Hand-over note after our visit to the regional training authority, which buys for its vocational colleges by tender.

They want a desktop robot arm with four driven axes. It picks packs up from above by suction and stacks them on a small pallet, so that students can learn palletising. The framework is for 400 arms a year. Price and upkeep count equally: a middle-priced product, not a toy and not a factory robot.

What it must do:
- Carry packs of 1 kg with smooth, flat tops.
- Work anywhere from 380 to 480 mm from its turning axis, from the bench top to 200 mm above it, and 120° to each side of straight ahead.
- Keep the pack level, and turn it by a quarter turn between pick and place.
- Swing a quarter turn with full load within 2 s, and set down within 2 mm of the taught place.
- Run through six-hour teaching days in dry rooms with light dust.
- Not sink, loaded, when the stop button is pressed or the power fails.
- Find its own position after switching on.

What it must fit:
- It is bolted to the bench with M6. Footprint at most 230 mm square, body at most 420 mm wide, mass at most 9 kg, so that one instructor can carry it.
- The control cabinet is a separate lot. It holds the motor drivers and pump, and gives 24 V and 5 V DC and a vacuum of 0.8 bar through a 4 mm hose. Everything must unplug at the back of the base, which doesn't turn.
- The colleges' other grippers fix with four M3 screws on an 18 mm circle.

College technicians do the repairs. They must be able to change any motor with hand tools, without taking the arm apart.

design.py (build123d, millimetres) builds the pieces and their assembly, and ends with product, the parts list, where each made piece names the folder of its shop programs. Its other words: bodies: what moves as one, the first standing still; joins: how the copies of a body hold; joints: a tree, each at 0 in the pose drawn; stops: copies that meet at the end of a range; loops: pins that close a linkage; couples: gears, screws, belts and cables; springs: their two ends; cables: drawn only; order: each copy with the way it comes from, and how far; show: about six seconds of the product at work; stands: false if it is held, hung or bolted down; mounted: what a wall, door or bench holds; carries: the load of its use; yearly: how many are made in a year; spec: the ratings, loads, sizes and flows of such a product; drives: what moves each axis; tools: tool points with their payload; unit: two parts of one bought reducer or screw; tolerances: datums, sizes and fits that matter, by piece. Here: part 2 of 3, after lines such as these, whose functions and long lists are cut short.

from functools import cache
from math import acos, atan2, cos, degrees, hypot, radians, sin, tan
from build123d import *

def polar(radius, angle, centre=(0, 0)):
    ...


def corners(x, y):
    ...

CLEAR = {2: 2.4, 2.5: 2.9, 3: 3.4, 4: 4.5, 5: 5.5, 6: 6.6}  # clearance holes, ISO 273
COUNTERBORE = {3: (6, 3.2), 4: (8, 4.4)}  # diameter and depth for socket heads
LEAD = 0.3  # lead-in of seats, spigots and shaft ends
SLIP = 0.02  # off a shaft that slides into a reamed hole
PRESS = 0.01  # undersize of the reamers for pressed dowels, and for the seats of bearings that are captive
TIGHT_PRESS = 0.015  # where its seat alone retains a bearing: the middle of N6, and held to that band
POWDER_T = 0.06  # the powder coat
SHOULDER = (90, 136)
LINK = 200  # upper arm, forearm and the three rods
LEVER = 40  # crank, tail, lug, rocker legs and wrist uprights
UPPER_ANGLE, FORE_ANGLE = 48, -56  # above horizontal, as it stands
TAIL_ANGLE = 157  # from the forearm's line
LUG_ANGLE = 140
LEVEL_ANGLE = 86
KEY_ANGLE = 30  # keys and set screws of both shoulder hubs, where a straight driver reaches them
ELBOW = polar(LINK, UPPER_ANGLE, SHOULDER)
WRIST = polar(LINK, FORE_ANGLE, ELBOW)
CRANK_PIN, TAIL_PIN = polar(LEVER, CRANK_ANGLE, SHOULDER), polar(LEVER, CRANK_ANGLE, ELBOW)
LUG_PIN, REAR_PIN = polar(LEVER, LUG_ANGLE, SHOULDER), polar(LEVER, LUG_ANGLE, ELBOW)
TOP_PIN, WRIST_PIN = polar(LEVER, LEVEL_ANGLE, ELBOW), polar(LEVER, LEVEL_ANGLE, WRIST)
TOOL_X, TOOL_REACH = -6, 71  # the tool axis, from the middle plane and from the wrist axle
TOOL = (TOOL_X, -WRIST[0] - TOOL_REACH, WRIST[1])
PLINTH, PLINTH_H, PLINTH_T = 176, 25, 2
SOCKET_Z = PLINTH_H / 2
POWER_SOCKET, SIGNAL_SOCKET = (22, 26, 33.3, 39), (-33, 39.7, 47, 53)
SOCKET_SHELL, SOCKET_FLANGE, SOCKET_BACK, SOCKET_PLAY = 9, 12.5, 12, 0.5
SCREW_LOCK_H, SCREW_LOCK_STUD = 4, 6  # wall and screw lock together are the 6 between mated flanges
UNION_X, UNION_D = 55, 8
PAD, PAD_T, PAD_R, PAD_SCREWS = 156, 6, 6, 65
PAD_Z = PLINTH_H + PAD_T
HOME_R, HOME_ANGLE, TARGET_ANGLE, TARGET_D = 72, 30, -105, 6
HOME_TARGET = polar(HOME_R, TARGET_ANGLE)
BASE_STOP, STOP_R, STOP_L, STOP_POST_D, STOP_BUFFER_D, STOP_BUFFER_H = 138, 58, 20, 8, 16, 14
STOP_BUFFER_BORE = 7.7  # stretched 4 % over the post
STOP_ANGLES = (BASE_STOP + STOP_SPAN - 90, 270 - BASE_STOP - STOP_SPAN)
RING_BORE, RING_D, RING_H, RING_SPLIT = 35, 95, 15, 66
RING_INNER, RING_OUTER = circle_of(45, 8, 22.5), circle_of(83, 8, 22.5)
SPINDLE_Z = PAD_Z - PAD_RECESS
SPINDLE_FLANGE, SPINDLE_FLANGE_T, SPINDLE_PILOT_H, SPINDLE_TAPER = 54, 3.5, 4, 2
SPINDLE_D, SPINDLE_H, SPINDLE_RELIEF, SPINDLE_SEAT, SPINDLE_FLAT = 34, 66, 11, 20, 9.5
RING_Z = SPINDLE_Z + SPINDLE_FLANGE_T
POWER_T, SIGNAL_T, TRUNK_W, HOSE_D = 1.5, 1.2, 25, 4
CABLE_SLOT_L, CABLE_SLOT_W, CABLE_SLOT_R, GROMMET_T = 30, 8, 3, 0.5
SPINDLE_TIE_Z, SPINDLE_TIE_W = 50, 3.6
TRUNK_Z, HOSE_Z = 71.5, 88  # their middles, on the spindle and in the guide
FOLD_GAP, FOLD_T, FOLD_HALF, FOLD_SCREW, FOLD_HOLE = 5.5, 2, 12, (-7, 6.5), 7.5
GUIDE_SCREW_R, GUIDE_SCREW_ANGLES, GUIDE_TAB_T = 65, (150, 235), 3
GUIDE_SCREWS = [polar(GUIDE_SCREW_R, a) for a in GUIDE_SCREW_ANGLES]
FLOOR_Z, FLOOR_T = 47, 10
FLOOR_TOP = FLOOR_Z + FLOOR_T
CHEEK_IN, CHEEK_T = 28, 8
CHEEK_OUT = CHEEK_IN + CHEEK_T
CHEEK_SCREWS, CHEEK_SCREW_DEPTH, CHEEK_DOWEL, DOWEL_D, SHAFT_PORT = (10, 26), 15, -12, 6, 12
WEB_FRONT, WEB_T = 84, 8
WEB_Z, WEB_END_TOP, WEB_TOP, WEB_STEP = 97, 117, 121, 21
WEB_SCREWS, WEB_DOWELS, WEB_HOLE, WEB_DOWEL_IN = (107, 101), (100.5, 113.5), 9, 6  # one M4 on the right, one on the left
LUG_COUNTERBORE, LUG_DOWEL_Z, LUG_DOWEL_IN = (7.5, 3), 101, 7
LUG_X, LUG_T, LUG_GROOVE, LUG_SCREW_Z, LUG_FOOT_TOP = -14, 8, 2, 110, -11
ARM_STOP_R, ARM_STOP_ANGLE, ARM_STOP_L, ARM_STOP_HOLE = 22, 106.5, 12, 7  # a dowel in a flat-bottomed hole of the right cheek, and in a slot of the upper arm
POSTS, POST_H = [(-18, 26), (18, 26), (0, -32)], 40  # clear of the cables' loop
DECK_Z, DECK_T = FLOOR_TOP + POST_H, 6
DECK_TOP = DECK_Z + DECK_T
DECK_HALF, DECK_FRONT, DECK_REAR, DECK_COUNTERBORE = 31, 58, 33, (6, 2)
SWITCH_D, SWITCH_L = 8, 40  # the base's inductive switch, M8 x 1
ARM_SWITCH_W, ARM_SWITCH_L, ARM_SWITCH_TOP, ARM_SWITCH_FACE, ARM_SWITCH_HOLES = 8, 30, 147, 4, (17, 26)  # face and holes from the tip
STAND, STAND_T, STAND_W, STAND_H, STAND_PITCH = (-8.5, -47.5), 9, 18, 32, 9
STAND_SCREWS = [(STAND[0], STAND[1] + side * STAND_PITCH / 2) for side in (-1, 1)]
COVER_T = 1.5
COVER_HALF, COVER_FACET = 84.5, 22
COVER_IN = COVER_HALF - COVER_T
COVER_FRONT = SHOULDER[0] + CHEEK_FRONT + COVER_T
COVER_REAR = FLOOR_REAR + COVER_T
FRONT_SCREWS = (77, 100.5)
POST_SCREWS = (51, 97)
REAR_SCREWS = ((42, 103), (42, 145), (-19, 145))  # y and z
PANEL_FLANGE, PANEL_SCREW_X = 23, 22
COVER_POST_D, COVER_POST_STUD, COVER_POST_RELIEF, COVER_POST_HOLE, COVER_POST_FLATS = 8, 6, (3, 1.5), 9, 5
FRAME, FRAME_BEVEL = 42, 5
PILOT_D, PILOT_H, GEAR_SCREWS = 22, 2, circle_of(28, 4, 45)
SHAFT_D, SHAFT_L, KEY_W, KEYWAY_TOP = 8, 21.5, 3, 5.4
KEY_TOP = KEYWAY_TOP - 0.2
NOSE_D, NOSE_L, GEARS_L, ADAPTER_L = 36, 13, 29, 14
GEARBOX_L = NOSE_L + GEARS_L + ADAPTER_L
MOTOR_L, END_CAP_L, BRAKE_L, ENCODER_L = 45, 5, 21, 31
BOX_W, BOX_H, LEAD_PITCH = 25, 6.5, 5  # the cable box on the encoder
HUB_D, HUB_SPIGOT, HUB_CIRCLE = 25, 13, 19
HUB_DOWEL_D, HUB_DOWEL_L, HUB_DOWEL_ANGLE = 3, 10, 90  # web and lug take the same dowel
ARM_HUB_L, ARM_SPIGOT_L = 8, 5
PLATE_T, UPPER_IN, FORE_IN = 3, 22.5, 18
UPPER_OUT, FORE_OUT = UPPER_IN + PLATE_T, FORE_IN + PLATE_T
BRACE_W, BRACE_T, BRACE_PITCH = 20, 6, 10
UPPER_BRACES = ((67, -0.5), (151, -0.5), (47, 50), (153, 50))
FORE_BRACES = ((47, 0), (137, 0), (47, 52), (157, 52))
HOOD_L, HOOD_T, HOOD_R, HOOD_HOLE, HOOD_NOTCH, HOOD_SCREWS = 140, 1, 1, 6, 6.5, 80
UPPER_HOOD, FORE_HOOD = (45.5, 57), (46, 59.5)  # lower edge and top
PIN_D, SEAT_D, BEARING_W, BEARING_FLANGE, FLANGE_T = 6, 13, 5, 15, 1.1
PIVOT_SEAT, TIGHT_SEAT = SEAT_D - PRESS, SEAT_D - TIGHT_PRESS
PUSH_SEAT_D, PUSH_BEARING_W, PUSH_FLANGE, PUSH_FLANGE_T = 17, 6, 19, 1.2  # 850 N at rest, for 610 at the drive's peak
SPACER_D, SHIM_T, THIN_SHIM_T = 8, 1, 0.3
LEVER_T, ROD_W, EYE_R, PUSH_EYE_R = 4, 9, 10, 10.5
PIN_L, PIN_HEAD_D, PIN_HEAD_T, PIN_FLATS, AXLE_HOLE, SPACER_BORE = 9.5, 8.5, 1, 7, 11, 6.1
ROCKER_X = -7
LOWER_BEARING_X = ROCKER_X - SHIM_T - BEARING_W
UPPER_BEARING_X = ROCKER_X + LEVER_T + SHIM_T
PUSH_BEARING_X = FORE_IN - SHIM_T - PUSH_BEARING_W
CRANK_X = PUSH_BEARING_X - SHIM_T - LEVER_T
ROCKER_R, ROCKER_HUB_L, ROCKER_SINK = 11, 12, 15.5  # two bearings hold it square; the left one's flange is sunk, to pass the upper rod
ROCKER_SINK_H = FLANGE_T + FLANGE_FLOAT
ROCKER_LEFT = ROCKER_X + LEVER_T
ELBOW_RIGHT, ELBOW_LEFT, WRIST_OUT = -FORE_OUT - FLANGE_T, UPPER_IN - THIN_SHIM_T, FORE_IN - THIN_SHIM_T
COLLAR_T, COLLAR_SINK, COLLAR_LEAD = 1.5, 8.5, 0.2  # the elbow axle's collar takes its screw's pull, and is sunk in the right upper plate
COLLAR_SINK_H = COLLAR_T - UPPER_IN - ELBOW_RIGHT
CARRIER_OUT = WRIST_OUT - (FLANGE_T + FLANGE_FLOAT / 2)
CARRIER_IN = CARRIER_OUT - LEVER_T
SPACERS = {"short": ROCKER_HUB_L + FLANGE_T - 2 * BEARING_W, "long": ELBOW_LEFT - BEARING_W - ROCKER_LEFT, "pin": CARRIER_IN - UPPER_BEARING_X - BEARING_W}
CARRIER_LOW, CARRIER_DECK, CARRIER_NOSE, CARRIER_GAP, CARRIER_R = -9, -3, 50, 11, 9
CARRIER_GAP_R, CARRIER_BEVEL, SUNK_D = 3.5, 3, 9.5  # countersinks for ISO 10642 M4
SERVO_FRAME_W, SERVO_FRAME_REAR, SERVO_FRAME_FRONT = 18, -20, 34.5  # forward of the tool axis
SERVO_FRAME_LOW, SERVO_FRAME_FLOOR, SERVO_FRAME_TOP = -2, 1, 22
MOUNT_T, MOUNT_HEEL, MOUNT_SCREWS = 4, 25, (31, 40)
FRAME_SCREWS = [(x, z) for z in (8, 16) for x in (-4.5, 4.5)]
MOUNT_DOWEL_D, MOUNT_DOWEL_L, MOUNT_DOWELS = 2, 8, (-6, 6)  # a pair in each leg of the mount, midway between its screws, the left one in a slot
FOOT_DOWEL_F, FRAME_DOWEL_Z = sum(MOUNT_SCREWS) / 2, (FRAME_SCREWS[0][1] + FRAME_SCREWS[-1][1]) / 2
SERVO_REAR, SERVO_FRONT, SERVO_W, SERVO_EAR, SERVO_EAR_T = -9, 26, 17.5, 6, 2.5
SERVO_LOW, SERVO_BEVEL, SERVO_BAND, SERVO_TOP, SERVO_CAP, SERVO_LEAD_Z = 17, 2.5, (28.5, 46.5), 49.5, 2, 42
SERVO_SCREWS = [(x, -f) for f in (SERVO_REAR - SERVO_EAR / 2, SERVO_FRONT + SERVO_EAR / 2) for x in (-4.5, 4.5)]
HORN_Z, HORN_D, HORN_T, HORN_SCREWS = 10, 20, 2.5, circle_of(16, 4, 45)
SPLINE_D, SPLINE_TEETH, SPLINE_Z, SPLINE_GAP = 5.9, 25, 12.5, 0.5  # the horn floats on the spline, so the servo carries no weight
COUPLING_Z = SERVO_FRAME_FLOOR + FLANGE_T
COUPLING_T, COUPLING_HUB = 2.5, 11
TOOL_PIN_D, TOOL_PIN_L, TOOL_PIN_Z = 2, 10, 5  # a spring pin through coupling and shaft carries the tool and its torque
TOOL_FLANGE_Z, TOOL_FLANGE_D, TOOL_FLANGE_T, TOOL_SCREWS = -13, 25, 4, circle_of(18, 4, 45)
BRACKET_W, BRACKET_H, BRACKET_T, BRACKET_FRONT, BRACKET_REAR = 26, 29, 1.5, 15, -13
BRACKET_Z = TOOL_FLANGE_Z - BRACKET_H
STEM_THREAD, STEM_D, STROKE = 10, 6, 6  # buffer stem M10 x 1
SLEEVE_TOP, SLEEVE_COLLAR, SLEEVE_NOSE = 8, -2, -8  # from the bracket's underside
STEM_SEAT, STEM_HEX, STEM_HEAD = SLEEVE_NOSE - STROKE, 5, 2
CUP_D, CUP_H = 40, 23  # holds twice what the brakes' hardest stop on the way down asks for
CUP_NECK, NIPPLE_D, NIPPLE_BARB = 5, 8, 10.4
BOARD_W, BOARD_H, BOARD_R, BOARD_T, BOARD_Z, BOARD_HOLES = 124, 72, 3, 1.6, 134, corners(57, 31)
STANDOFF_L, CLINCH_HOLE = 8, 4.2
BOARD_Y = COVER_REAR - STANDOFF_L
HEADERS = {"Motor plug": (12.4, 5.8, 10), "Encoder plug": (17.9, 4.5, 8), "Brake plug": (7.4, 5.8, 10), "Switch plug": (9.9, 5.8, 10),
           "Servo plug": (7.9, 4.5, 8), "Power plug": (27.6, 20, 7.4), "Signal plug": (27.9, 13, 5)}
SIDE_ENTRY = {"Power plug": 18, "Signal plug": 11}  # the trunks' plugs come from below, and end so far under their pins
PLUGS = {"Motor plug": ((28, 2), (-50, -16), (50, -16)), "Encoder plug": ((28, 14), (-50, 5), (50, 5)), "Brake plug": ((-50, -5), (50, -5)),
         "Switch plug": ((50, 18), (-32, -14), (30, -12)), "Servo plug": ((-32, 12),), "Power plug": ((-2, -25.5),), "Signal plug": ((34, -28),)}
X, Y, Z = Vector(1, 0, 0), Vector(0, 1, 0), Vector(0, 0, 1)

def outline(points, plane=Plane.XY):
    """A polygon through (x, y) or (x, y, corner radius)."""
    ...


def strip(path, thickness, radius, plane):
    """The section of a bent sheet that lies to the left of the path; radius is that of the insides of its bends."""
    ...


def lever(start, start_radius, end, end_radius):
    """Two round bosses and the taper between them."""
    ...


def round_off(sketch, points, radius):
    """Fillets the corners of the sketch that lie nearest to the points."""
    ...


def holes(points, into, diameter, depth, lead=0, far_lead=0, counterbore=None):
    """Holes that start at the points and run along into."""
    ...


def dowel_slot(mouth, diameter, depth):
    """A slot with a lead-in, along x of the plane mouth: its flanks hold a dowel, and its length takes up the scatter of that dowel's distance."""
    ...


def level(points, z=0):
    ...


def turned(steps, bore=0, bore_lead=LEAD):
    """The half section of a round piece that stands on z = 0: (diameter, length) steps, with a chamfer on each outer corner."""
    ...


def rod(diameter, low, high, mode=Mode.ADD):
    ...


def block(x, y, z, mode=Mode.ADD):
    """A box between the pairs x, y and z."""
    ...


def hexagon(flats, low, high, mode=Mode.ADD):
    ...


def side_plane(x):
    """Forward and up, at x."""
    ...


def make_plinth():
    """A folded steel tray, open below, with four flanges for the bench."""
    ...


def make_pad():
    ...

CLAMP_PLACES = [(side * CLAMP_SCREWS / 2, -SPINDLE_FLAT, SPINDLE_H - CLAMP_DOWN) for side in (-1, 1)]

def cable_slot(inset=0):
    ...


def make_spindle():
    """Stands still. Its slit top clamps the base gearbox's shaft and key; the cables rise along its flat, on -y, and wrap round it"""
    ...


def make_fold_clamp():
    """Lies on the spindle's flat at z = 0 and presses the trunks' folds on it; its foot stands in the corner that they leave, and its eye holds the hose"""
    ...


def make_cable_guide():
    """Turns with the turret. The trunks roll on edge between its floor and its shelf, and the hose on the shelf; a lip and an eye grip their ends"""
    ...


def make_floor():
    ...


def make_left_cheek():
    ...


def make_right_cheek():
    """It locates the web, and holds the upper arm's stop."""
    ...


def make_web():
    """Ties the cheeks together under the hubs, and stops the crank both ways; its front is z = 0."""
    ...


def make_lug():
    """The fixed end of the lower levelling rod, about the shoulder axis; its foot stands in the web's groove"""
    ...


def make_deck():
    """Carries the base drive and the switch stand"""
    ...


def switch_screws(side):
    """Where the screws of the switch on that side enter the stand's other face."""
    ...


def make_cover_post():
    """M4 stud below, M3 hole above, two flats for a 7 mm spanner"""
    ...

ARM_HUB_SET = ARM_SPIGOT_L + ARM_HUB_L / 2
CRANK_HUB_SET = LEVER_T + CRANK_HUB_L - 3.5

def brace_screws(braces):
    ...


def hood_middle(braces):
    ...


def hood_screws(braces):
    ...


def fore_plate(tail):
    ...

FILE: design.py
def make_left_fore_plate():
    """Its tail takes the push rod."""
    with BuildPart() as plate:
        add(fore_plate(True))
        holes([(0, 0, 0)], Z, PIVOT_SEAT, PLATE_T, LEAD)
        holes([(*polar(LEVER, TAIL_ANGLE), 0)], Z, PIN_D, PLATE_T, LEAD)
        holes([(LINK, 0, PLATE_T)], -Z, PIN_D, PLATE_T, LEAD)
    return plate.part


CLIP_X = 14.6  # the screw of a cable clip, from the brace's middle


def brace(half):
    with BuildPart() as bar:
        Box(BRACE_W, BRACE_T, 2 * half)
        for side in (-1, 1):
            holes([(u, 0, side * half) for u, _ in brace_screws([(0, 0)])], Z * -side, 3, 10)
        holes([(0, BRACE_T / 2, -CLIP_X)], -Y, 3, BRACE_T)
    return bar.part


def make_upper_brace():
    return brace(UPPER_IN)


def make_fore_brace():
    return brace(FORE_IN)


def hood(half, edge, top, braces):
    """An arm's white cover: a channel with room for its coat, whose flanges are notched round the braces' screws."""
    middle, outside = hood_middle(braces), half + POWDER_T + HOOD_T
    with BuildPart() as cover:
        channel = [(outside, edge), (outside, top), (-outside, top), (-outside, edge)]
        extrude(strip(channel, HOOD_T, HOOD_R, Plane((middle, 0, 0), x_dir=Z, z_dir=-X)), HOOD_L / 2, both=True)
        ends = cover.edges().filter_by(Axis.Z).group_by(Axis.Y)[0]
        fillet(ends, 6)
        r = HOOD_NOTCH / 2
        for u, w in brace_screws(braces[2:]):
            extrude(outline([(u - r, edge), (u + r, edge), (u + r, w + r, r), (u - r, w + r, r)]), outside, both=True, mode=Mode.SUBTRACT)
        holes(level(hood_screws(braces), -outside), Z, CLEAR[2.5], 2 * outside)
        holes([(u, top, 0) for u, _ in braces[2:]], -Y, HOOD_HOLE, HOOD_T)
    return cover.part


def make_upper_hood():
    return hood(UPPER_OUT, *UPPER_HOOD, UPPER_BRACES)


def make_fore_hood():
    return hood(FORE_OUT, *FORE_HOOD, FORE_BRACES)


def eye_rod(eye, seat):
    with BuildPart() as bar:
        with BuildSketch() as sketch:
            Rectangle(LINK, ROD_W, align=(Align.MIN, Align.CENTER))
            with Locations((0, 0), (LINK, 0)):
                Circle(eye)
            round_off(sketch, [(u, side * ROD_W / 2) for u in (eye, LINK - eye) for side in (-1, 1)], 12)
        extrude(amount=LEVER_T)
        holes([(0, 0, LEVER_T), (LINK, 0, LEVER_T)], -Z, seat - TIGHT_PRESS, LEVER_T, LEAD)
    return bar.part


def make_rod():
    """Both levelling rods."""
    return eye_rod(EYE_R, SEAT_D)


def make_push_rod():
    return eye_rod(PUSH_EYE_R, PUSH_SEAT_D)


def make_rocker():
    """Swings on the elbow axle and passes the level from one rod to the next."""
    top, rear = polar(LEVER, LEVEL_ANGLE), polar(LEVER, LUG_ANGLE)
    with BuildPart() as rocker:
        with BuildSketch() as sketch:
            add(lever((0, 0), ROCKER_R, top, EYE_R))
            add(lever((0, 0), ROCKER_R, rear, 8))
            round_off(sketch, [polar(22, (LEVEL_ANGLE + LUG_ANGLE) / 2)], 4)
        extrude(amount=LEVER_T)
        rod(2 * ROCKER_R, LEVER_T, ROCKER_HUB_L)
        holes([(0, 0, 0)], Z, ROCKER_SINK, ROCKER_SINK_H)
        holes([(0, 0, ROCKER_SINK_H)], Z, PIVOT_SEAT, ROCKER_HUB_L - ROCKER_SINK_H, LEAD, LEAD)
        holes(level([top, rear], LEVER_T), -Z, PIN_D, LEVER_T, LEAD, LEAD)
    return rocker.part


def make_rod_pin():
    """Its head lies on the lever, and a screw in its M4 bore draws lever, shim and inner ring together."""
    with BuildPart() as pin:
        revolve(turned([(PIN_HEAD_D, PIN_HEAD_T), (PIN_D - SLIP / 2, PIN_L)], 4, 0), Axis.Z)
        for side in (-1, 1):
            block((side * PIN_FLATS / 2, side * PIN_HEAD_D), (-5, 5), (0, PIN_HEAD_T), Mode.SUBTRACT)
    return pin.part


def axle(steps):
    with BuildPart() as shaft:
        revolve(turned(steps), Axis.Z)
        holes([(0, 0, 0)], Z, 4, AXLE_HOLE)
        holes([(0, 0, sum(length for _, length in steps))], -Z, 4, AXLE_HOLE)
    return shaft.part


AXLE_END = PLATE_T - 0.5  # an axle ends short of the plate's face, so that its screws clamp


def make_elbow_axle():
    return axle([(PIN_D - SLIP / 2, AXLE_END - COLLAR_SINK_H), (SPACER_D, COLLAR_T), (PIN_D - SLIP / 2, UPPER_IN - ELBOW_RIGHT + AXLE_END)])


def make_wrist_axle():
    """Its thick middle is captive between the carrier's bearings."""
    end = (PIN_D - SLIP / 2, BEARING_W + THIN_SHIM_T + AXLE_END)
    return axle([end, (SPACER_D, 2 * (WRIST_OUT - BEARING_W)), end])


def make_wrist_pin():
    return axle([(SPACER_D, CARRIER_IN + UPPER_BEARING_X), (PIN_D - SLIP / 2, CARRIER_IN - UPPER_BEARING_X - 0.3)])


def spacer(kind):
    with BuildPart() as tube:
        revolve(turned([(SPACER_D, SPACERS[kind])], SPACER_BORE), Axis.Z)
    return tube.part


SPACER_COLLAR, SPACER_NOSE = SEAT_D - 0.3, 0.5


def make_short_spacer():
    """Lies between the rocker's bearings; its collar keeps it in line for the axle."""
    nose = (SPACER_D, SPACER_NOSE)
    with BuildPart() as tube:
        revolve(turned([nose, (SPACER_COLLAR, SPACERS["short"] - 2 * SPACER_NOSE), nose], SPACER_BORE), Axis.Z)
    return tube.part


def make_long_spacer():
    return spacer("long")


def make_pin_spacer():
    return spacer("pin")


# ---- Wrist
def make_carrier():
    """A fork on the wrist axle, with a level nose for the servo unit."""
    pin = polar(LEVER, LEVEL_ANGLE)
    with BuildPart() as carrier:
        side = [(-10, CARRIER_LOW, 8), (CARRIER_NOSE, CARRIER_LOW), (CARRIER_NOSE, CARRIER_DECK), (12, CARRIER_DECK, 5.5),
                (pin[0] + CARRIER_R, pin[1] + CARRIER_R, 8.5), (pin[0] - CARRIER_R, pin[1] + CARRIER_R, 8)]
        extrude(outline(side, side_plane(0)), CARRIER_OUT, both=True)
        block((-CARRIER_IN, CARRIER_IN), (-CARRIER_NOSE, 20), (CARRIER_DECK, LEVER + 20), Mode.SUBTRACT)
        gap = [(-CARRIER_IN, 20), (-CARRIER_IN, -CARRIER_GAP, CARRIER_GAP_R), (CARRIER_IN, -CARRIER_GAP, CARRIER_GAP_R), (CARRIER_IN, 20)]
        extrude(outline(gap, Plane.XY.offset(CARRIER_LOW)), CARRIER_DECK - CARRIER_LOW, dir=Z, mode=Mode.SUBTRACT)
        chamfer(carrier.edges().filter_by(Axis.Z).group_by(Axis.Y)[0], CARRIER_BEVEL)
        holes([(-CARRIER_OUT, 0, 0)], X, PIVOT_SEAT, 2 * CARRIER_OUT, LEAD, LEAD)
        sunk = (SUNK_D - CLEAR[4]) / 2
        holes([(-CARRIER_OUT, -pin[0], pin[1])], X, CLEAR[4], 2 * CARRIER_OUT, sunk, sunk)
        holes([(TOOL_X, -f, CARRIER_LOW) for f in MOUNT_SCREWS], Z, 3, CARRIER_DECK - CARRIER_LOW)
        holes([(TOOL_X + x, -FOOT_DOWEL_F, CARRIER_DECK) for x in MOUNT_DOWELS], -Z, MOUNT_DOWEL_D - PRESS, CARRIER_DECK - CARRIER_LOW, LEAD)
    return carrier.part


MOUNT_SEATS = (((TOOL_REACH - FOOT_DOWEL_F, CARRIER_DECK), Z), ((-SERVO_FRAME_REAR, FRAME_DOWEL_Z), Y))  # y and z of each leg's dowels, and their way into it
MOUNT_SLOTS = [(Plane((MOUNT_DOWELS[1], *at), x_dir=X, z_dir=into), MOUNT_DOWEL_D, MOUNT_T) for at, into in MOUNT_SEATS]


def make_mount():
    """The angle between the carrier's nose and the servo frame, about the tool axis."""
    heel, face, foot = MOUNT_HEEL - TOOL_REACH, SERVO_FRAME_REAR, CARRIER_DECK + MOUNT_T
    with BuildPart() as mount:
        angle = [(heel, CARRIER_DECK), (face, CARRIER_DECK), (face, SERVO_FRAME_TOP - 1), (face - MOUNT_T, SERVO_FRAME_TOP - 1), (face - MOUNT_T, foot, 3.2), (heel, foot)]
        extrude(outline(angle, side_plane(0)), SERVO_FRAME_W / 2, both=True)
        holes([(0, TOOL_REACH - f, CARRIER_DECK) for f in MOUNT_SCREWS], Z, CLEAR[3], MOUNT_T)
        holes([(x, -face, z) for x, z in FRAME_SCREWS], Y, CLEAR[3], MOUNT_T)
        for (at, into), slot in zip(MOUNT_SEATS, MOUNT_SLOTS):
            holes([(MOUNT_DOWELS[0], *at)], into, MOUNT_DOWEL_D, MOUNT_T, LEAD)
            dowel_slot(*slot)
    return mount.part


def make_servo_frame():
    """Carries the servo by its ears, and the tool's bearing in its floor."""
    rear, front, low, floor, top = SERVO_FRAME_REAR, SERVO_FRAME_FRONT, SERVO_FRAME_LOW, SERVO_FRAME_FLOOR, SERVO_FRAME_TOP
    wall, thin, tab, bevel, r = 4, 2.5, top - 4, 6, 2.2
    with BuildPart() as frame:
        section = [(rear, low, 4), (front - bevel, low), (front, low + bevel), (front, top), (SERVO_FRONT + 0.5, top), (SERVO_FRONT + 0.5, tab), (front - thin, tab, r),
                   (front - thin, floor + bevel - 2, r), (front - bevel - 0.5, floor, r), (rear + wall, floor, r), (rear + wall, tab, r), (SERVO_REAR - 0.5, tab), (SERVO_REAR - 0.5, top), (rear, top, 2)]
        extrude(outline(section, side_plane(0)), SERVO_FRAME_W / 2, both=True)
        holes([(0, 0, floor)], -Z, TIGHT_SEAT, floor - low, LEAD)
        holes(level(SERVO_SCREWS, top), -Z, 2.5, top - tab + 1)
        holes([(x, -rear, z) for x, z in FRAME_SCREWS], -Y, 3, wall + 1)
        holes([(x, -rear, FRAME_DOWEL_Z) for x in MOUNT_DOWELS], -Y, MOUNT_DOWEL_D - PRESS, wall, LEAD)
    return frame.part


def make_coupling():
    """Screwed under the servo's horn; it stands on the bearing's inner ring and carries the tool."""
    height = HORN_Z - COUPLING_Z
    with BuildPart() as coupling:
        revolve(turned([(SPACER_D, 0.5), (COUPLING_HUB, height - COUPLING_T - 0.5), (HORN_D, COUPLING_T)], PIN_D), Axis.Z)
        holes(level(HORN_SCREWS, height), -Z, CLEAR[2], COUPLING_T)
        holes([(COUPLING_HUB / 2, 0, TOOL_PIN_Z - COUPLING_Z)], -X, TOOL_PIN_D, COUPLING_HUB)
    return coupling.part


def make_tool_flange():
    """Tool face: 25 across, 4 x M3 on 18."""
    shoulder = COUPLING_Z - BEARING_W - TOOL_FLANGE_Z
    with BuildPart() as flange:
        revolve(turned([(TOOL_FLANGE_D, TOOL_FLANGE_T), (SPACER_D, shoulder - TOOL_FLANGE_T), (PIN_D - SLIP / 2, HORN_Z - 1.5 - TOOL_FLANGE_Z - shoulder)]), Axis.Z)
        holes(level(TOOL_SCREWS), Z, 3, TOOL_FLANGE_T)
        holes([(PIN_D / 2, 0, TOOL_PIN_Z - TOOL_FLANGE_Z)], -X, TOOL_PIN_D, PIN_D)
    return flange.part


def make_cup_bracket():
    """Both legs have the flange's holes: the lower ones let the key through, once the cup is pulled off."""
    with BuildPart() as bracket:
        channel = [(BRACKET_REAR, 0), (BRACKET_FRONT, 0), (BRACKET_FRONT, BRACKET_H), (BRACKET_REAR, BRACKET_H)]
        extrude(strip(channel, BRACKET_T, BRACKET_T, side_plane(0)), BRACKET_W / 2, both=True)
        holes(level(TOOL_SCREWS), Z, CLEAR[3], BRACKET_H)
        holes([(0, 0, 0)], Z, STEM_THREAD + 0.3, BRACKET_T)
    return bracket.part


# ---- Standard parts
SOCKET_HEADS = {2: (3.8, 1.5), 2.5: (4.5, 2), 3: (5.5, 2.5), 4: (7, 3), 5: (8.5, 4), 6: (10, 5)}  # ISO 4762: head, key
BUTTON_HEADS = {2.5: (4.7, 1.4, 1.5), 3: (5.7, 1.65, 2), 4: (7.6, 2.2, 2.5), 5: (9.5, 2.75, 3)}  # ISO 7380: head, height, key


def shank(d, length):
    return [(0, -length), (0.38 * d, -length), (d / 2, 0.12 * d - length)]


@cache
def cap_screw(d, length):
    head, key = SOCKET_HEADS[d]
    with BuildPart() as screw:
        revolve(outline([*shank(d, length), (d / 2, 0), (head / 2, 0), (head / 2, 0.9 * d), (head / 2 - 0.08 * d, d), (0, d)], Plane.XZ), Axis.Z)
        hexagon(key, 0.45 * d, d, Mode.SUBTRACT)
    return screw.part


@cache
def button_screw(d, length):
    head, height, key = BUTTON_HEADS[d]
    with BuildPart() as screw:
        with BuildSketch(Plane.XZ):
            with BuildLine():
                Polyline((0.25 * head, height), (0, height), *shank(d, length), (d / 2, 0), (head / 2, 0), (head / 2, 0.15 * height))
                RadiusArc((head / 2, 0.15 * height), (0.25 * head, height), -0.7 * head)
            make_face()
        revolve(axis=Axis.Z)
        hexagon(key, 0.4 * height, height, Mode.SUBTRACT)
    return screw.part


@cache
def sunk_screw(d, length):
    with BuildPart() as screw:
        revolve(outline([*shank(d, length), (d / 2, -0.62 * d), (1.12 * d, 0), (0, 0)], Plane.XZ), Axis.Z)
        hexagon(BUTTON_HEADS[d][2], -0.44 * d, 0, Mode.SUBTRACT)
    return screw.part


@cache
def set_screw(d, length):
    with BuildPart() as screw:
        revolve(outline([*shank(d, length), (d / 2, 0), (0, 0)], Plane.XZ), Axis.Z)
        hexagon(d / 2, -0.39 * length, 0, Mode.SUBTRACT)
    return screw.part

@cache
def thin_nut(d):
    """ISO 4035."""
    flats, height = {8: 13, 10: 16}[d], d / 2
    with BuildPart() as nut:
        hexagon(flats, 0, height)
        blank = [(d / 2, 0), (flats / 2, 0), (0.6 * flats, 0.8), (0.6 * flats, height - 0.8), (flats / 2, height), (d / 2, height)]
        revolve(outline(blank, Plane.XZ), Axis.Z, mode=Mode.INTERSECT)
    return nut.part


@cache
def ring(bore, outside, height):
    """Washers, shims and standoffs."""
    with BuildPart() as part:
        rod(outside, 0, height)
        rod(bore, 0, height, Mode.SUBTRACT)
    return part.part


@cache
def dowel(d, length):
    with BuildPart() as pin:
        rod(d, 0, length)
        chamfer(pin.edges().filter_by(GeomType.CIRCLE), d / 10)
    return pin.part


@cache
def clinch_nut():
    with BuildPart() as nut:
        rod(6.3, 0, 1.5)
        rod(CLINCH_HOLE, -0.9, 0)
        rod(3, -0.9, 1.5, Mode.SUBTRACT)
    return nut.part


@cache
def inner_ring(bore, outside, width):
    with BuildPart() as part:
        race = [(outside / 2, width / 2 - 0.9), (outside / 2 - 0.2, width / 2 - 0.6), (outside / 2 - 0.2, width / 2 + 0.6), (outside / 2, width / 2 + 0.9)]
        revolve(outline([(bore / 2, 0), (outside / 2, 0), *race, (outside / 2, width), (bore / 2, width)], Plane.XZ), Axis.Z)
    return part.part


@cache
def flanged_ring(bore, outside, width, flange, flange_t):
    """A flanged bearing's outer ring, with its balls and its sunk shields."""
    shield, rim = 0.3, outside / 2 - 0.9
    with BuildPart() as part:
        balls = [(bore / 2, width / 2 + 0.5), (bore / 2 - 0.2, width / 2 + 0.2), (bore / 2 - 0.2, width / 2 - 0.2), (bore / 2, width / 2 - 0.5)]
        revolve(outline([(bore / 2, shield), (rim, shield), (rim, 0), (flange / 2, 0), (flange / 2, flange_t), (outside / 2, flange_t), (outside / 2, width - 0.2),
                         (outside / 2 - 0.2, width), (rim, width), (rim, width - shield), (bore / 2, width - shield), *balls], Plane.XZ), Axis.Z)
    return part.part


def roller_ring(bore, outside, screws, diameter, counterbore=None):
    with BuildPart() as part:
        revolve(turned([(outside, RING_H)], bore), Axis.Z)
        holes(level(screws), Z, diameter, RING_H, counterbore=counterbore)
    return part.part


def slot_grommet():
    """Lines the spindle's cable slot, between the pad and the inner ring"""
    with BuildPart() as grommet:
        extrude(cable_slot(), SPINDLE_FLANGE_T, dir=Z)
        extrude(cable_slot(GROMMET_T), SPINDLE_FLANGE_T, dir=Z, mode=Mode.SUBTRACT)
    return grommet.part


@cache
def hex_post():
    with BuildPart() as post:
        hexagon(7, 0, POST_H)
        rod(4, -6, 0)
        holes([(0, 0, POST_H)], -Z, 4, 10)
    return post.part


def home_switch():
    """Its sensing face is z = 0, and its lead leaves the other end."""
    with BuildPart() as switch:
        revolve(turned([(SWITCH_D - 1.4, 2), (SWITCH_D, SWITCH_L - 2)]), Axis.Z)
    return switch.part


@cache
def arm_switch():
    """Its tip is z = 0 and its lead leaves below; its back lies on x = 0, and it looks along +x."""
    with BuildPart() as switch:
        block((0, ARM_SWITCH_W), (-ARM_SWITCH_W / 2, ARM_SWITCH_W / 2), (-ARM_SWITCH_L, 0))
        holes([(ARM_SWITCH_W, 0, -ARM_SWITCH_FACE)], -X, ARM_SWITCH_W - 1.5, 0.1)
        holes([(0, 0, -down) for down in ARM_SWITCH_HOLES], X, 3, ARM_SWITCH_W)
    return switch.part


@cache
def d_sub(_, shell, screws, flange):
    """Its flange lies on the inside of the wall at z = 0, and its shell points to +z."""
    with BuildPart() as socket:
        with BuildSketch():
            RectangleRounded(flange, SOCKET_FLANGE, 1)
        extrude(amount=-4)
        lean = SOCKET_SHELL * tan(radians(10))
        shape = outline([(lean - shell / 2, -SOCKET_SHELL / 2, 2.5), (shell / 2 - lean, -SOCKET_SHELL / 2, 2.5), (shell / 2, SOCKET_SHELL / 2, 2.5), (-shell / 2, SOCKET_SHELL / 2, 2.5)])
        extrude(shape, 6, dir=Z)
        extrude(shape, SOCKET_BACK, dir=-Z)
        holes([(side * screws / 2, 0, 0) for side in (-1, 1)], -Z, 3, 4)
    return socket.part


@cache
def screw_lock():
    """Holds a D-sub to the wall, and takes the cable hood's thumbscrew."""
    with BuildPart() as lock:
        hexagon(5, 0, SCREW_LOCK_H)
        rod(3, -SCREW_LOCK_STUD, 0)
        holes([(0, 0, SCREW_LOCK_H)], -Z, 3, SCREW_LOCK_H - 0.7)
    return lock.part


def hose_union():
    with BuildPart() as union:
        hexagon(11, 0, 4)
        rod(9, 4, 11)
        rod(UNION_D, -14, 0)
        rod(2.5, -14, 11, Mode.SUBTRACT)
    return union.part


@cache
def plug(kind):
    """A keyed header with its plug in it, on the board."""
    length, width, height = HEADERS[kind]
    with BuildPart() as part:
        if kind in SIDE_ENTRY:
            end = -SIDE_ENTRY[kind]
            block((-length / 2, length / 2), (end + 0.4 * width, end + width), (0, height))
            block((0.7 - length / 2, length / 2 - 0.7), (end, 0), (0.5, height - 0.5))
            block((-1, 1), (end, 0), (0.5, height))  # key
        else:
            block((-length / 2, length / 2), (-width / 2, width / 2), (0, 0.7 * height))
            block((0.7 - length / 2, length / 2 - 0.7), (0.7 - width / 2, width / 2 - 0.7), (0, height))
            block((-1, 1), (0, width / 2), (0, height))  # key
    return part.part


HOSE_X, SERVO_LEAD_D, SERVO_LEAD_X, CLIP_T = 5.8, 1.3, 8.6, 1  # lanes of the hose and the flat servo lead in the arms


@cache
def cable_clip():
    """A nylon saddle that holds hose and lead on a brace."""
    near, far, high = HOSE_X - HOSE_D / 2 - 0.1, SERVO_LEAD_X + SERVO_LEAD_D / 2 + 0.2, HOSE_D + 0.4
    with BuildPart() as clip:
        extrude(strip([(CLIP_X + 3.2, 0), (far, 0), (far, high), (near, high), (near, 0)][::-1], CLIP_T, 0.1, Plane.XZ), 3.5, both=True)
        holes([(CLIP_X, 0, 0)], Z, 3.2, CLIP_T)
    return clip.part


BUMPER_D, BUMPER_H, BUMPER_STUD = 8, 4, 6


@cache
def bumper():
    """Holds a clip on the upper arm; the push rod lands on it when the elbow is folded 139.5 degrees."""
    with BuildPart() as part:
        revolve(outline([*shank(3, BUMPER_STUD), (1.5, 0), (BUMPER_D / 2, 0), (BUMPER_D / 2, BUMPER_H, 1), (0, BUMPER_H)], Plane.XZ), Axis.Z)
        hexagon(2, 0.5, BUMPER_H, Mode.SUBTRACT)
    return part.part


# ---- Geared steppers: the output face is z = 0, the body lies above it
def motor_frame(z, bevel, radius=0):
    half = FRAME / 2
    points = [(x, y, radius) for x, y in corners(half, half)] if radius else [p for x, y in corners(1, 1) for p in [(x * (half - bevel), y * half), (x * half, y * (half - bevel))][::-int(x * y)]]
    return outline(points, Plane.XY.offset(z))


@cache
def gearbox_nose():
    with BuildPart() as nose:
        revolve(turned([(NOSE_D, NOSE_L)]), Axis.Z)
        rod(PILOT_D - SLIP, -PILOT_H, 0)
        rod(SHAFT_D + 0.2, -PILOT_H, NOSE_L, Mode.SUBTRACT)
        holes(level(GEAR_SCREWS), Z, 3, 8)
    return nose.part


@cache
def gearbox_housing(radius=0):
    with BuildPart() as housing:
        rod(FRAME - 0.4, NOSE_L, NOSE_L + GEARS_L)
        extrude(motor_frame(NOSE_L + GEARS_L, FRAME_BEVEL, radius), ADAPTER_L, dir=Z)
        rod(32, NOSE_L, NOSE_L + GEARS_L - 2, Mode.SUBTRACT)
        rod(PILOT_D, NOSE_L, GEARBOX_L, Mode.SUBTRACT)
    return housing.part


@cache
def gearbox_output():
    """Planet carrier and shaft, with its key along +x."""
    with BuildPart() as output:
        with Locations((0, 0, -SHAFT_L)):
            add(Solid.revolve(turned([(SHAFT_D - SLIP, SHAFT_L + NOSE_L + 0.2), (31.6, GEARS_L - 3)]).face(), 360, Axis.Z))
        rod(10, NOSE_L + 12, NOSE_L + GEARS_L, Mode.SUBTRACT)
        block((0, KEY_TOP), (SLIP / 2 - KEY_W / 2, KEY_W / 2 - SLIP / 2), (1.5 - SHAFT_L, 15.5 - SHAFT_L))
    return output.part


@cache
def stator(length, radius=0):
    with BuildPart() as motor:
        extrude(motor_frame(GEARBOX_L, FRAME_BEVEL + (0 if radius else 1.5), radius), length, dir=Z)
        for z in (0, length - END_CAP_L):  # the end caps stand over the corners of the laminations
            extrude(motor_frame(GEARBOX_L + z, FRAME_BEVEL, radius), END_CAP_L, dir=Z)
        rod(26, GEARBOX_L + 7, GEARBOX_L + length - 7, Mode.SUBTRACT)
        rod(5.2, GEARBOX_L, GEARBOX_L + length, Mode.SUBTRACT)
    return motor.part


@cache
def rotor(length, tail):
    """With the sun gear's clamp in front, and the shaft for brake and encoder behind."""
    with BuildPart() as part:
        rod(9.6, NOSE_L + 13, NOSE_L + GEARS_L)
        rod(18, NOSE_L + GEARS_L, GEARBOX_L - 1)
        rod(5, GEARBOX_L - 1, GEARBOX_L + length + tail)
        rod(25.6, GEARBOX_L + 7.5, GEARBOX_L + length - 7.5)
    return part.part


@cache
def brake():
    with BuildPart() as part:
        extrude(motor_frame(GEARBOX_L + MOTOR_L, FRAME_BEVEL), BRAKE_L, dir=Z)
        rod(5.2, GEARBOX_L + MOTOR_L, GEARBOX_L + MOTOR_L + BRAKE_L, Mode.SUBTRACT)
    return part.part


@cache
def encoder(start, length, radius=0):
    """Its housing, with the cable box on +x."""
    with BuildPart() as part:
        extrude(motor_frame(start, FRAME_BEVEL, radius), length, dir=Z)
        extrude(outline([(0, -BOX_W / 2), (FRAME / 2 + BOX_H, -BOX_W / 2, 2), (FRAME / 2 + BOX_H, BOX_W / 2, 2), (0, BOX_W / 2)], Plane.XY.offset(start)), length - (2.5 if radius else 0), dir=Z)
        rod(32, start, start + length - 3, Mode.SUBTRACT)
        if not radius:  # the round plug over the brake's terminals
            with Locations(Plane((-FRAME / 2, 0, start + 10), z_dir=X)):
                Cylinder(7, 1.2)
    return part.part


# ---- Servo and suction tool, about the tool axis
def servo_case():
    across, along = (-SERVO_W / 2, SERVO_W / 2), (-SERVO_FRONT, -SERVO_REAR)
    with BuildPart() as case:
        block(across, along, (SERVO_LOW, SERVO_BAND[0]))
        chamfer(case.edges().filter_by(Axis.X).group_by(Axis.Z)[0], SERVO_BEVEL)
        block(across, along, (SERVO_BAND[1], SERVO_TOP))
        block(across, (-SERVO_FRONT, SERVO_CAP - SERVO_FRONT), SERVO_BAND)
        fillet(case.edges().filter_by(Axis.Z).group_by(Axis.Y)[0] + case.edges().filter_by(Axis.Z).group_by(Axis.Y)[-1], 1)
        block((1.5 - SERVO_W / 2, SERVO_W / 2 - 1.5), (1.5 - SERVO_FRONT, -SERVO_REAR - 1.5), SERVO_BAND)
        block(across, (-SERVO_FRONT - SERVO_EAR, SERVO_EAR - SERVO_REAR), (SERVO_FRAME_TOP, SERVO_FRAME_TOP + SERVO_EAR_T))
        holes(level(SERVO_SCREWS, SERVO_FRAME_TOP), Z, CLEAR[2.5], SERVO_EAR_T)
        block((-2.5, 2.5), (-SERVO_FRONT - 1, -SERVO_FRONT), (SERVO_LEAD_Z - 1, SERVO_LEAD_Z + 1))  # the lead's grommet
        rod(12, SERVO_LOW - 1, SERVO_LOW)
        rod(6.1, SERVO_LOW - 1, SERVO_LOW + 8, Mode.SUBTRACT)
    return case.part


def servo_jacket():
    """The aluminium middle case that cools the motor."""
    with BuildPart() as jacket:
        block((-SERVO_W / 2, SERVO_W / 2), (SERVO_CAP - SERVO_FRONT, -SERVO_REAR), SERVO_BAND)
        fillet(jacket.edges().filter_by(Axis.Z).group_by(Axis.Y)[-1], 1)
        block((1.5 - SERVO_W / 2, SERVO_W / 2 - 1.5), (1.5 - SERVO_FRONT, -SERVO_REAR - 1.5), SERVO_BAND, Mode.SUBTRACT)
    return jacket.part


def spline(z, play=0):
    return outline([polar(SPLINE_D / 2 + play - 0.25 * (k % 2), 180 * k / SPLINE_TEETH) for k in range(2 * SPLINE_TEETH)], Plane.XY.offset(z))


def servo_output():
    with BuildPart() as shaft:
        extrude(spline(SPLINE_Z), SERVO_LOW - 1 - SPLINE_Z, dir=Z)
        rod(PIN_D, SERVO_LOW - 1, SERVO_LOW + 7.8)
    return shaft.part


def servo_horn():
    """Its pilot enters the coupling's bore."""
    top = SERVO_LOW - 1 - SPLINE_GAP
    with BuildPart() as horn:
        rod(HORN_D, HORN_Z, HORN_Z + HORN_T)
        rod(9, HORN_Z, top)
        rod(PIN_D - 0.05, HORN_Z - 1, HORN_Z)
        extrude(spline(SPLINE_Z - SPLINE_GAP, SLIP / 2), top, dir=Z, mode=Mode.SUBTRACT)
        holes(level(HORN_SCREWS, HORN_Z), Z, 2, HORN_T)
    return horn.part


def stem_sleeve():
    with BuildPart() as sleeve:
        rod(STEM_THREAD, 0, SLEEVE_TOP)
        hexagon(12, SLEEVE_COLLAR, 0)
        rod(8, SLEEVE_NOSE, SLEEVE_COLLAR)
        rod(STEM_D + 0.06, SLEEVE_NOSE, SLEEVE_TOP, Mode.SUBTRACT)
    return sleeve.part


def stem():
    """Hollow, with an M3 port above; the cup's neck snaps over the barb of its nipple."""
    nipple = STEM_SEAT - STEM_HEX
    with BuildPart() as plunger:
        rod(9, SLEEVE_TOP, SLEEVE_TOP + STEM_HEAD)
        rod(STEM_D, STEM_SEAT, SLEEVE_TOP)
        hexagon(11, nipple, STEM_SEAT)
        barb = nipple - CUP_NECK
        revolve(outline([(0, nipple), (NIPPLE_D / 2, nipple), (NIPPLE_D / 2, barb), (NIPPLE_BARB / 2, barb), (NIPPLE_BARB / 2, barb - 0.5), (NIPPLE_D / 2 - 0.2, barb - 2), (0, barb - 2)], Plane.XZ), Axis.Z)
        rod(3, barb - 2, SLEEVE_TOP - 4, Mode.SUBTRACT)
        rod(2.5, 0, SLEEVE_TOP, Mode.SUBTRACT)
        holes([(0, 0, SLEEVE_TOP + STEM_HEAD)], -Z, 3, 4.5)
    return plunger.part


SPRING_L, SPRING_D, SPRING_WIRE, SPRING_COILS = SLEEVE_COLLAR - STEM_SEAT, 10, 0.7, 5


def stem_spring():
    """Free length 20."""
    rise = SPRING_L - SPRING_WIRE
    with BuildPart() as spring:
        with BuildLine():
            coil = Helix(rise / SPRING_COILS, rise, (SPRING_D - SPRING_WIRE) / 2, center=(0, 0, SPRING_WIRE / 2))
        with BuildSketch(Plane(coil @ 0, z_dir=coil % 0)):
            Circle(SPRING_WIRE / 2)
        sweep(is_frenet=True)
    return spring.part


BARB_Z, BARB_L = 3.5, 10


def hose_elbow():
    """M3 below, a barb for the 4 mm hose toward +y"""
    with BuildPart() as elbow:
        revolve(turned([(9, 7)]), Axis.Z)
        rod(3, -3, 0)
        with Locations(Plane((0, BARB_L / 2, BARB_Z), z_dir=Y)):
            Cylinder(1.5, BARB_L)
        with Locations(Plane((0, BARB_L - 1.2, BARB_Z), z_dir=Y)):
            Cone(1.8, 1.4, 2.4)
        rod(2, -3, BARB_Z + 1, Mode.SUBTRACT)
        holes([(0, BARB_L, BARB_Z)], -Y, 2, BARB_L)
    return elbow.part


def cup():
    """Silicone bellows; its neck, from z = 0 down, has a bore of 7 when free and is drawn stretched over the nipple."""
    big, small, neck, pitch, wall = CUP_D / 2, CUP_D / 2 - 3, CUP_NECK, 3.8, 1.4
    folds = [(big if k % 2 else small, -neck - k * pitch / 2) for k in range(7)] + [(big, -CUP_H + 4), (big, -CUP_H)]
    with BuildPart() as bellows:
        revolve(outline([(NIPPLE_D / 2, 0), (small, 0, 1), *[(r, z, 0.4) for r, z in folds[:-1]], folds[-1], (big - 0.8, -CUP_H),
                         *[(r - wall - 0.8, z) for r, z in folds[-2::-1]], (NIPPLE_D / 2, -neck)], Plane.XZ), Axis.Z)
    return bellows.part


# ---- Where the copies stand
def point(place, x=0):
    """(forward, up) at x."""
    return Vector(x, -place[0], place[1])


def heading(angle):
    return point(polar(1, angle))


def link(place, x, angle=0):
    """For a flat piece whose z = 0 is its left face."""
    return Plane(point(place, x), x_dir=heading(angle), z_dir=-X).location


def axial(place, x, way, angle=0):
    """For a round piece whose z points along way times x."""
    return Plane(point(place, x), x_dir=heading(angle), z_dir=X * way).location


def facing(place, way):
    return Plane(place, z_dir=way).location


def on_link(start, angle, along, back):
    return polar(back, angle + 90, polar(along, angle, start))


def upper(along, back):
    return on_link(SHOULDER, UPPER_ANGLE, along, back)


def fore(along, back):
    return on_link(ELBOW, FORE_ANGLE, along, back)


def tool(x=0, y=0, z=0):
    return Vector(TOOL) + Vector(x, y, z)


def board(x, y, height=0):
    return Vector(x, BOARD_Y - BOARD_T - height, BOARD_Z + y)


SIDES = (-1, 1)  # right, then left
BOX_ANGLE = 225  # the side drives' cable boxes face back and down
CHEEK_X = CHEEK_IN + CHEEK_T / 2
WEB_MIDDLE = WEB_FRONT - WEB_T / 2
ARM_DRIVES = [axial(SHOULDER, s * CHEEK_OUT, s, BOX_ANGLE) for s in SIDES]
BASE_DRIVE = Pos(0, 0, DECK_TOP)
SPINDLE_TURN = Rot(0, 0, 90)  # its flat faces left, away from the cable guide
SPINDLE_AT = Pos(0, 0, SPINDLE_Z) * SPINDLE_TURN
FOLD_AT = Plane((SPINDLE_FLAT, 0, TRUNK_Z), x_dir=Y, z_dir=X).location
STAND_AT = Vector(*STAND, DECK_TOP)
BRACKET_AT = tool(z=BRACKET_Z)
# each F686: its axis, its flange's face, the way to its other face, the piece it is pressed into, and the bodies of its outer and inner ring
PIVOTS = [
    (ELBOW, ELBOW_RIGHT, 1, "Right forearm plate-1", "forearm", "upper arm"),
    (ELBOW, ELBOW_LEFT, -1, "Left forearm plate-1", "forearm", "upper arm"),
    (ELBOW, ROCKER_LEFT - ROCKER_HUB_L - FLANGE_T, 1, "Rocker-1", "rocker", "upper arm"),
    (ELBOW, ROCKER_LEFT, -1, "Rocker-1", "rocker", "upper arm"),
    (WRIST, -WRIST_OUT, 1, "Wrist carrier-1", "wrist", "forearm"),
    (WRIST, WRIST_OUT, -1, "Wrist carrier-1", "wrist", "forearm"),
    (LUG_PIN, LOWER_BEARING_X, 1, "Rod-1", "lower rod", "turret"),
    (REAR_PIN, LOWER_BEARING_X, 1, "Rod-1", "lower rod", "rocker"),
    (TOP_PIN, UPPER_BEARING_X + BEARING_W, -1, "Rod-2", "upper rod", "rocker"),
    (WRIST_PIN, UPPER_BEARING_X + BEARING_W, -1, "Rod-2", "upper rod", "wrist"),
    (None, None, None, "Servo frame-1", "wrist", "tool")]
# each rod pin: its axis, the face that its head lies on, the way to the rod, its lever's thickness, its bearing's width, and its body
ROD_PINS = [
    (LUG_PIN, LUG_X - LUG_T / 2, 1, LEVER_T, BEARING_W, "turret"), (REAR_PIN, ROCKER_LEFT, -1, LEVER_T, BEARING_W, "rocker"), (TOP_PIN, ROCKER_X, 1, LEVER_T, BEARING_W, "rocker"),
    (CRANK_PIN, CRANK_X, 1, LEVER_T, PUSH_BEARING_W, "crank"), (TAIL_PIN, FORE_OUT, -1, PLATE_T, PUSH_BEARING_W, "forearm")]
CLIPS = [(upper(u, w + BRACE_T / 2), UPPER_ANGLE) for u, w in UPPER_BRACES[:2]] + [(fore(u, w + BRACE_T / 2), FORE_ANGLE) for u, w in FORE_BRACES[:2]]
HUB_SCREW_PLACES = [polar(HUB_CIRCLE / 2, KEY_ANGLE + 45 + 90 * k, SHOULDER) for k in range(4)]
CLIP_SEATS = [facing(point(polar(CLIP_T, angle + 90, at), CLIP_X), heading(angle + 90)) for at, angle in CLIPS]

PLACES = {
    "Pad screw": [facing((x, y, PLINTH_H - PLINTH_T), -Z) for x, y in corners(PAD_SCREWS, PAD_SCREWS)],
    "Inner ring screw": [facing((x, y, PLINTH_H), -Z) for x, y in RING_INNER],
    "Outer ring screw": [facing((x, y, RING_Z + COUNTERBORE[4][1]), -Z) for x, y in RING_OUTER],
    "Clamp screw": [SPINDLE_AT * facing(at, -Y) for at in CLAMP_PLACES],
    "Guide screw": [Pos(x, y, FLOOR_TOP + GUIDE_TAB_T) for x, y in GUIDE_SCREWS],
    "Screw lock": [facing((x + s * screws / 2, PLINTH / 2, SOCKET_Z), Y) for x, _, screws, _ in (POWER_SOCKET, SIGNAL_SOCKET) for s in SIDES],
    "Stop pin": [Pos(*polar(STOP_R, a), FLOOR_TOP - STOP_L) for a in STOP_ANGLES],
    "Cheek screw": [facing((s * CHEEK_X, -SHOULDER[0] - f, FLOOR_Z + COUNTERBORE[4][1]), -Z) for s in SIDES for f in CHEEK_SCREWS],
    "Cheek dowel": [Pos(s * CHEEK_X, -SHOULDER[0] - CHEEK_DOWEL, FLOOR_Z + 0.5) for s in SIDES],
    "Web screw": [axial((WEB_MIDDLE, z), s * (CHEEK_OUT - COUNTERBORE[4][1]), s) for s, z in zip(SIDES, WEB_SCREWS)],
    "Web dowel": [*(axial((WEB_MIDDLE, z), WEB_DOWEL_IN - CHEEK_IN, -1) for z in WEB_DOWELS), facing((LUG_X, WEB_T - WEB_FRONT - LUG_GROOVE + LUG_DOWEL_IN, LUG_DOWEL_Z), -Y)],
    "Gearbox screw": [axial(polar(14, 90 * k, SHOULDER), s * (CHEEK_IN + COUNTERBORE[3][1]), -s) for s in SIDES for k in range(4)],
    "Base gearbox screw": [facing((x, y, DECK_Z + DECK_COUNTERBORE[1]), -Z) for x, y in GEAR_SCREWS],
    "Deck post": [Pos(x, y, FLOOR_TOP) for x, y in POSTS],
    "Deck screw": [Pos(x, y, DECK_TOP) for x, y in POSTS],
    "Stand screw": [facing((x, y, DECK_Z), -Z) for x, y in STAND_SCREWS],
    "Arm switch": [Plane((STAND[0] + s * STAND_T / 2, STAND[1] - s * STAND_PITCH / 2, ARM_SWITCH_TOP), x_dir=X * s, z_dir=Z).location for s in SIDES],
    "Switch screw": [facing(STAND_AT + at + X * s * COUNTERBORE[3][1], X * -s) for s in SIDES for at in switch_screws(s)],
    "Cover post": [axial((SHOULDER[0], z), s * (CHEEK_OUT - COVER_POST_STUD), s) for s in SIDES for z in POST_SCREWS],
    "Cover screw": [at for s in SIDES for at in [*(facing((s * CHEEK_X, -COVER_FRONT, z), -Y) for z in FRONT_SCREWS),
                                                 *(axial((SHOULDER[0], z), s * COVER_HALF, s) for z in POST_SCREWS),
                                                 *(axial((-y, z), s * COVER_HALF, s) for y, z in REAR_SCREWS)]],
    "Clinch nut": [axial((-y, z), s * (COVER_IN - COVER_T), -s) for s in SIDES for y, z in REAR_SCREWS],
    "Panel screw": [facing((s * PANEL_SCREW_X, COVER_REAR, FLOOR_Z + FLOOR_T / 2), Y) for s in SIDES],
    "Standoff": [facing((x, COVER_REAR, BOARD_Z + y), -Y) for x, y in BOARD_HOLES],
    "Board screw": [facing(board(x, y), -Y) for x, y in BOARD_HOLES],
    **{kind: [Plane(board(x, y), x_dir=X, z_dir=-Y).location for x, y in places] for kind, places in PLUGS.items()},
    "Arm hub screw": [axial(at, -UPPER_OUT, -1) for at in HUB_SCREW_PLACES],
    "Crank screw": [axial(at, CRANK_X, -1) for at in HUB_SCREW_PLACES],
    "Hub dowel": [axial(polar(HUB_CIRCLE / 2, KEY_ANGLE + HUB_DOWEL_ANGLE, SHOULDER), x, 1) for x in (-UPPER_OUT, CRANK_X)],
    "Hub set screw": [facing(point(polar(KEY_TOP + 6, KEY_ANGLE, SHOULDER), x), heading(KEY_ANGLE)) for x in (ARM_HUB_SET - UPPER_IN - ARM_SPIGOT_L, CRANK_X + CRANK_HUB_SET)],
    "Upper brace": [link(upper(*at), 0, UPPER_ANGLE) for at in UPPER_BRACES],
    "Forearm brace": [link(fore(*at), 0, FORE_ANGLE) for at in FORE_BRACES],
    "Upper brace screw": [axial(upper(*at), s * UPPER_OUT, s) for s in SIDES for at in brace_screws(UPPER_BRACES)],
    "Forearm brace screw": [axial(fore(*at), s * FORE_OUT, s) for s in SIDES for at in brace_screws(FORE_BRACES)],
    "Hood screw": [axial(arm(*at), s * (half + POWDER_T + HOOD_T), s) for arm, half, braces in ((upper, UPPER_OUT, UPPER_BRACES), (fore, FORE_OUT, FORE_BRACES)) for s in SIDES for at in hood_screws(braces)],
    "Cable clip": [Plane(point(at), x_dir=X, z_dir=heading(angle + 90)).location for at, angle in CLIPS],
    "Elbow bumper": CLIP_SEATS[:2],
    "Clip screw": CLIP_SEATS[2:],
    "Pivot ring": [axial(at, x, way) if at else facing(tool(z=COUPLING_Z), -Z) for at, x, way, *_ in PIVOTS],
    "Push ring": [axial(at, PUSH_BEARING_X, 1) for at in (CRANK_PIN, TAIL_PIN)],
    "Rod pin": [axial(at, x - way * PIN_HEAD_T, way) for at, x, way, *_ in ROD_PINS],
    "Pin shim": [axial(at, x + way * thick, way) for at, x, way, thick, *_ in ROD_PINS],
    "Pin screw": [axial(at, x + way * (thick + SHIM_T + width), way) for at, x, way, thick, width, _ in ROD_PINS],
    "Axle shim": [axial(ELBOW, UPPER_IN, -1), *(axial(WRIST, s * FORE_IN, -s) for s in SIDES)],
    "Wrist washer": [axial(WRIST, s * FORE_OUT, s) for s in SIDES],
    "Axle screw": [axial(ELBOW, -UPPER_OUT, -1), axial(ELBOW, UPPER_OUT + 1, 1), *(axial(WRIST, s * (FORE_OUT + 0.8), s) for s in SIDES)],
    "Wrist pin screw": [axial(WRIST_PIN, s * CARRIER_OUT, s) for s in SIDES],
    "Mount screw": [Pos(tool(0, TOOL_REACH - f, CARRIER_DECK + MOUNT_T)) for f in MOUNT_SCREWS],
    "Frame screw": [facing(tool(x, MOUNT_T - SERVO_FRAME_REAR, z), Y) for x, z in FRAME_SCREWS],
    "Mount dowel": [*(Pos(tool(x, TOOL_REACH - FOOT_DOWEL_F, CARRIER_DECK + MOUNT_T - MOUNT_DOWEL_L)) for x in MOUNT_DOWELS),
                    *(facing(tool(x, MOUNT_T - SERVO_FRAME_REAR, FRAME_DOWEL_Z), -Y) for x in MOUNT_DOWELS)],
    "Servo screw": [Pos(tool(x, y, SERVO_FRAME_TOP + SERVO_EAR_T)) for x, y in SERVO_SCREWS],
    "Horn screw": [facing(tool(x, y, HORN_Z - COUPLING_T), -Z) for x, y in HORN_SCREWS],

    "Bracket screw": [facing(tool(x, y, TOOL_FLANGE_Z - BRACKET_T), -Z) for x, y in TOOL_SCREWS],
}

if __name__ == "__main__":
    rod_bar, pin, post, upper_brace, fore_brace = make_rod(), make_rod_pin(), make_cover_post(), make_upper_brace(), make_fore_brace()
    assembly = Compound(children=[
        Location() * make_plinth(),  # Plinth-1
        Pos(0, 0, PLINTH_H) * make_pad(),  # Bearing pad-1
        SPINDLE_AT * make_spindle(),  # Spindle-1
        SPINDLE_AT * slot_grommet(),  # Slot grommet-1
        *[at * cap_screw(4, 20) for at in PLACES["Clamp screw"]],  # Clamp screw
        Pos(0, 0, SPINDLE_TIE_Z) * ring(SPINDLE_D, SPINDLE_D + 2, SPINDLE_TIE_W),  # Spindle tie-1
        FOLD_AT * make_fold_clamp(),  # Fold clamp-1
        FOLD_AT * Pos(*FOLD_SCREW, FOLD_GAP + FOLD_T) * button_screw(3, 12),  # Fold screw-1
        Pos(0, 0, RING_Z) * roller_ring(RING_BORE, RING_SPLIT, RING_INNER, 4),  # Base inner ring-1
        Pos(0, 0, RING_Z) * roller_ring(RING_SPLIT + 0.1, RING_D - SLIP, RING_OUTER, CLEAR[4], COUNTERBORE[4]),  # Base outer ring-1
        *[at * button_screw(5, 8) for at in PLACES["Pad screw"]],  # Pad screw
        *[at * cap_screw(4, 16) for at in PLACES["Inner ring screw"]],  # Inner ring screw
        *[at * cap_screw(4, 18) for at in PLACES["Outer ring screw"]],  # Outer ring screw
        Pos(*HOME_TARGET, PAD_Z) * cap_screw(TARGET_D, 6),  # Home target-1
        Pos(0, -STOP_R, PLINTH_H) * dowel(STOP_POST_D, STOP_L),  # Stop post-1
        Pos(0, -STOP_R, PAD_Z) * ring(STOP_BUFFER_BORE, STOP_BUFFER_D, STOP_BUFFER_H),  # Stop buffer-1
        Plane((POWER_SOCKET[0], PLINTH / 2 - PLINTH_T, SOCKET_Z), x_dir=-X, z_dir=Y).location * d_sub(*POWER_SOCKET),  # Power socket-1
        Plane((SIGNAL_SOCKET[0], PLINTH / 2 - PLINTH_T, SOCKET_Z), x_dir=-X, z_dir=Y).location * d_sub(*SIGNAL_SOCKET),  # Signal socket-1
        *[at * screw_lock() for at in PLACES["Screw lock"]],  # Screw lock
        Plane((UNION_X, PLINTH / 2, SOCKET_Z), x_dir=X, z_dir=Y).location * hose_union(),  # Hose union-1
        Plane((UNION_X, PLINTH / 2 - PLINTH_T, SOCKET_Z), x_dir=X, z_dir=-Y).location * thin_nut(UNION_D),  # Union nut-1
        Pos(0, 0, FLOOR_Z) * make_floor(),  # Turret floor-1
        *[at * dowel(DOWEL_D, STOP_L) for at in PLACES["Stop pin"]],  # Stop pin
        Pos(0, 0, FLOOR_TOP) * make_cable_guide(),  # Cable guide-1
        *[at * button_screw(3, 8) for at in PLACES["Guide screw"]],  # Guide screw
        link(SHOULDER, -CHEEK_OUT) * make_right_cheek(),  # Right cheek-1
        link(SHOULDER, CHEEK_OUT) * make_left_cheek(),  # Left cheek-1
        axial(polar(ARM_STOP_R, ARM_STOP_ANGLE, SHOULDER), -UPPER_IN, -1) * dowel(DOWEL_D, ARM_STOP_L),  # Shoulder stop-1
        *[at * cap_screw(4, 16) for at in PLACES["Cheek screw"]],  # Cheek screw
        *[at * dowel(DOWEL_D, 16) for at in PLACES["Cheek dowel"]],  # Cheek dowel
        Plane((0, -WEB_FRONT, WEB_Z), x_dir=X, z_dir=-Y).location * make_web(),  # Cross web-1
        *[at * cap_screw(4, 10) for at in PLACES["Web screw"]],  # Web screw
        *[at * dowel(HUB_DOWEL_D, HUB_DOWEL_L) for at in PLACES["Web dowel"]],  # Web dowel
        link(SHOULDER, LUG_X - LUG_T / 2) * make_lug(),  # Levelling lug-1
        facing((LUG_X, 3 - WEB_FRONT, LUG_SCREW_Z), -Y) * cap_screw(4, 12),  # Lug screw-1
        *[at * hex_post() for at in PLACES["Deck post"]],  # Deck post
        Pos(0, 0, DECK_Z) * make_deck(),  # Motor deck-1
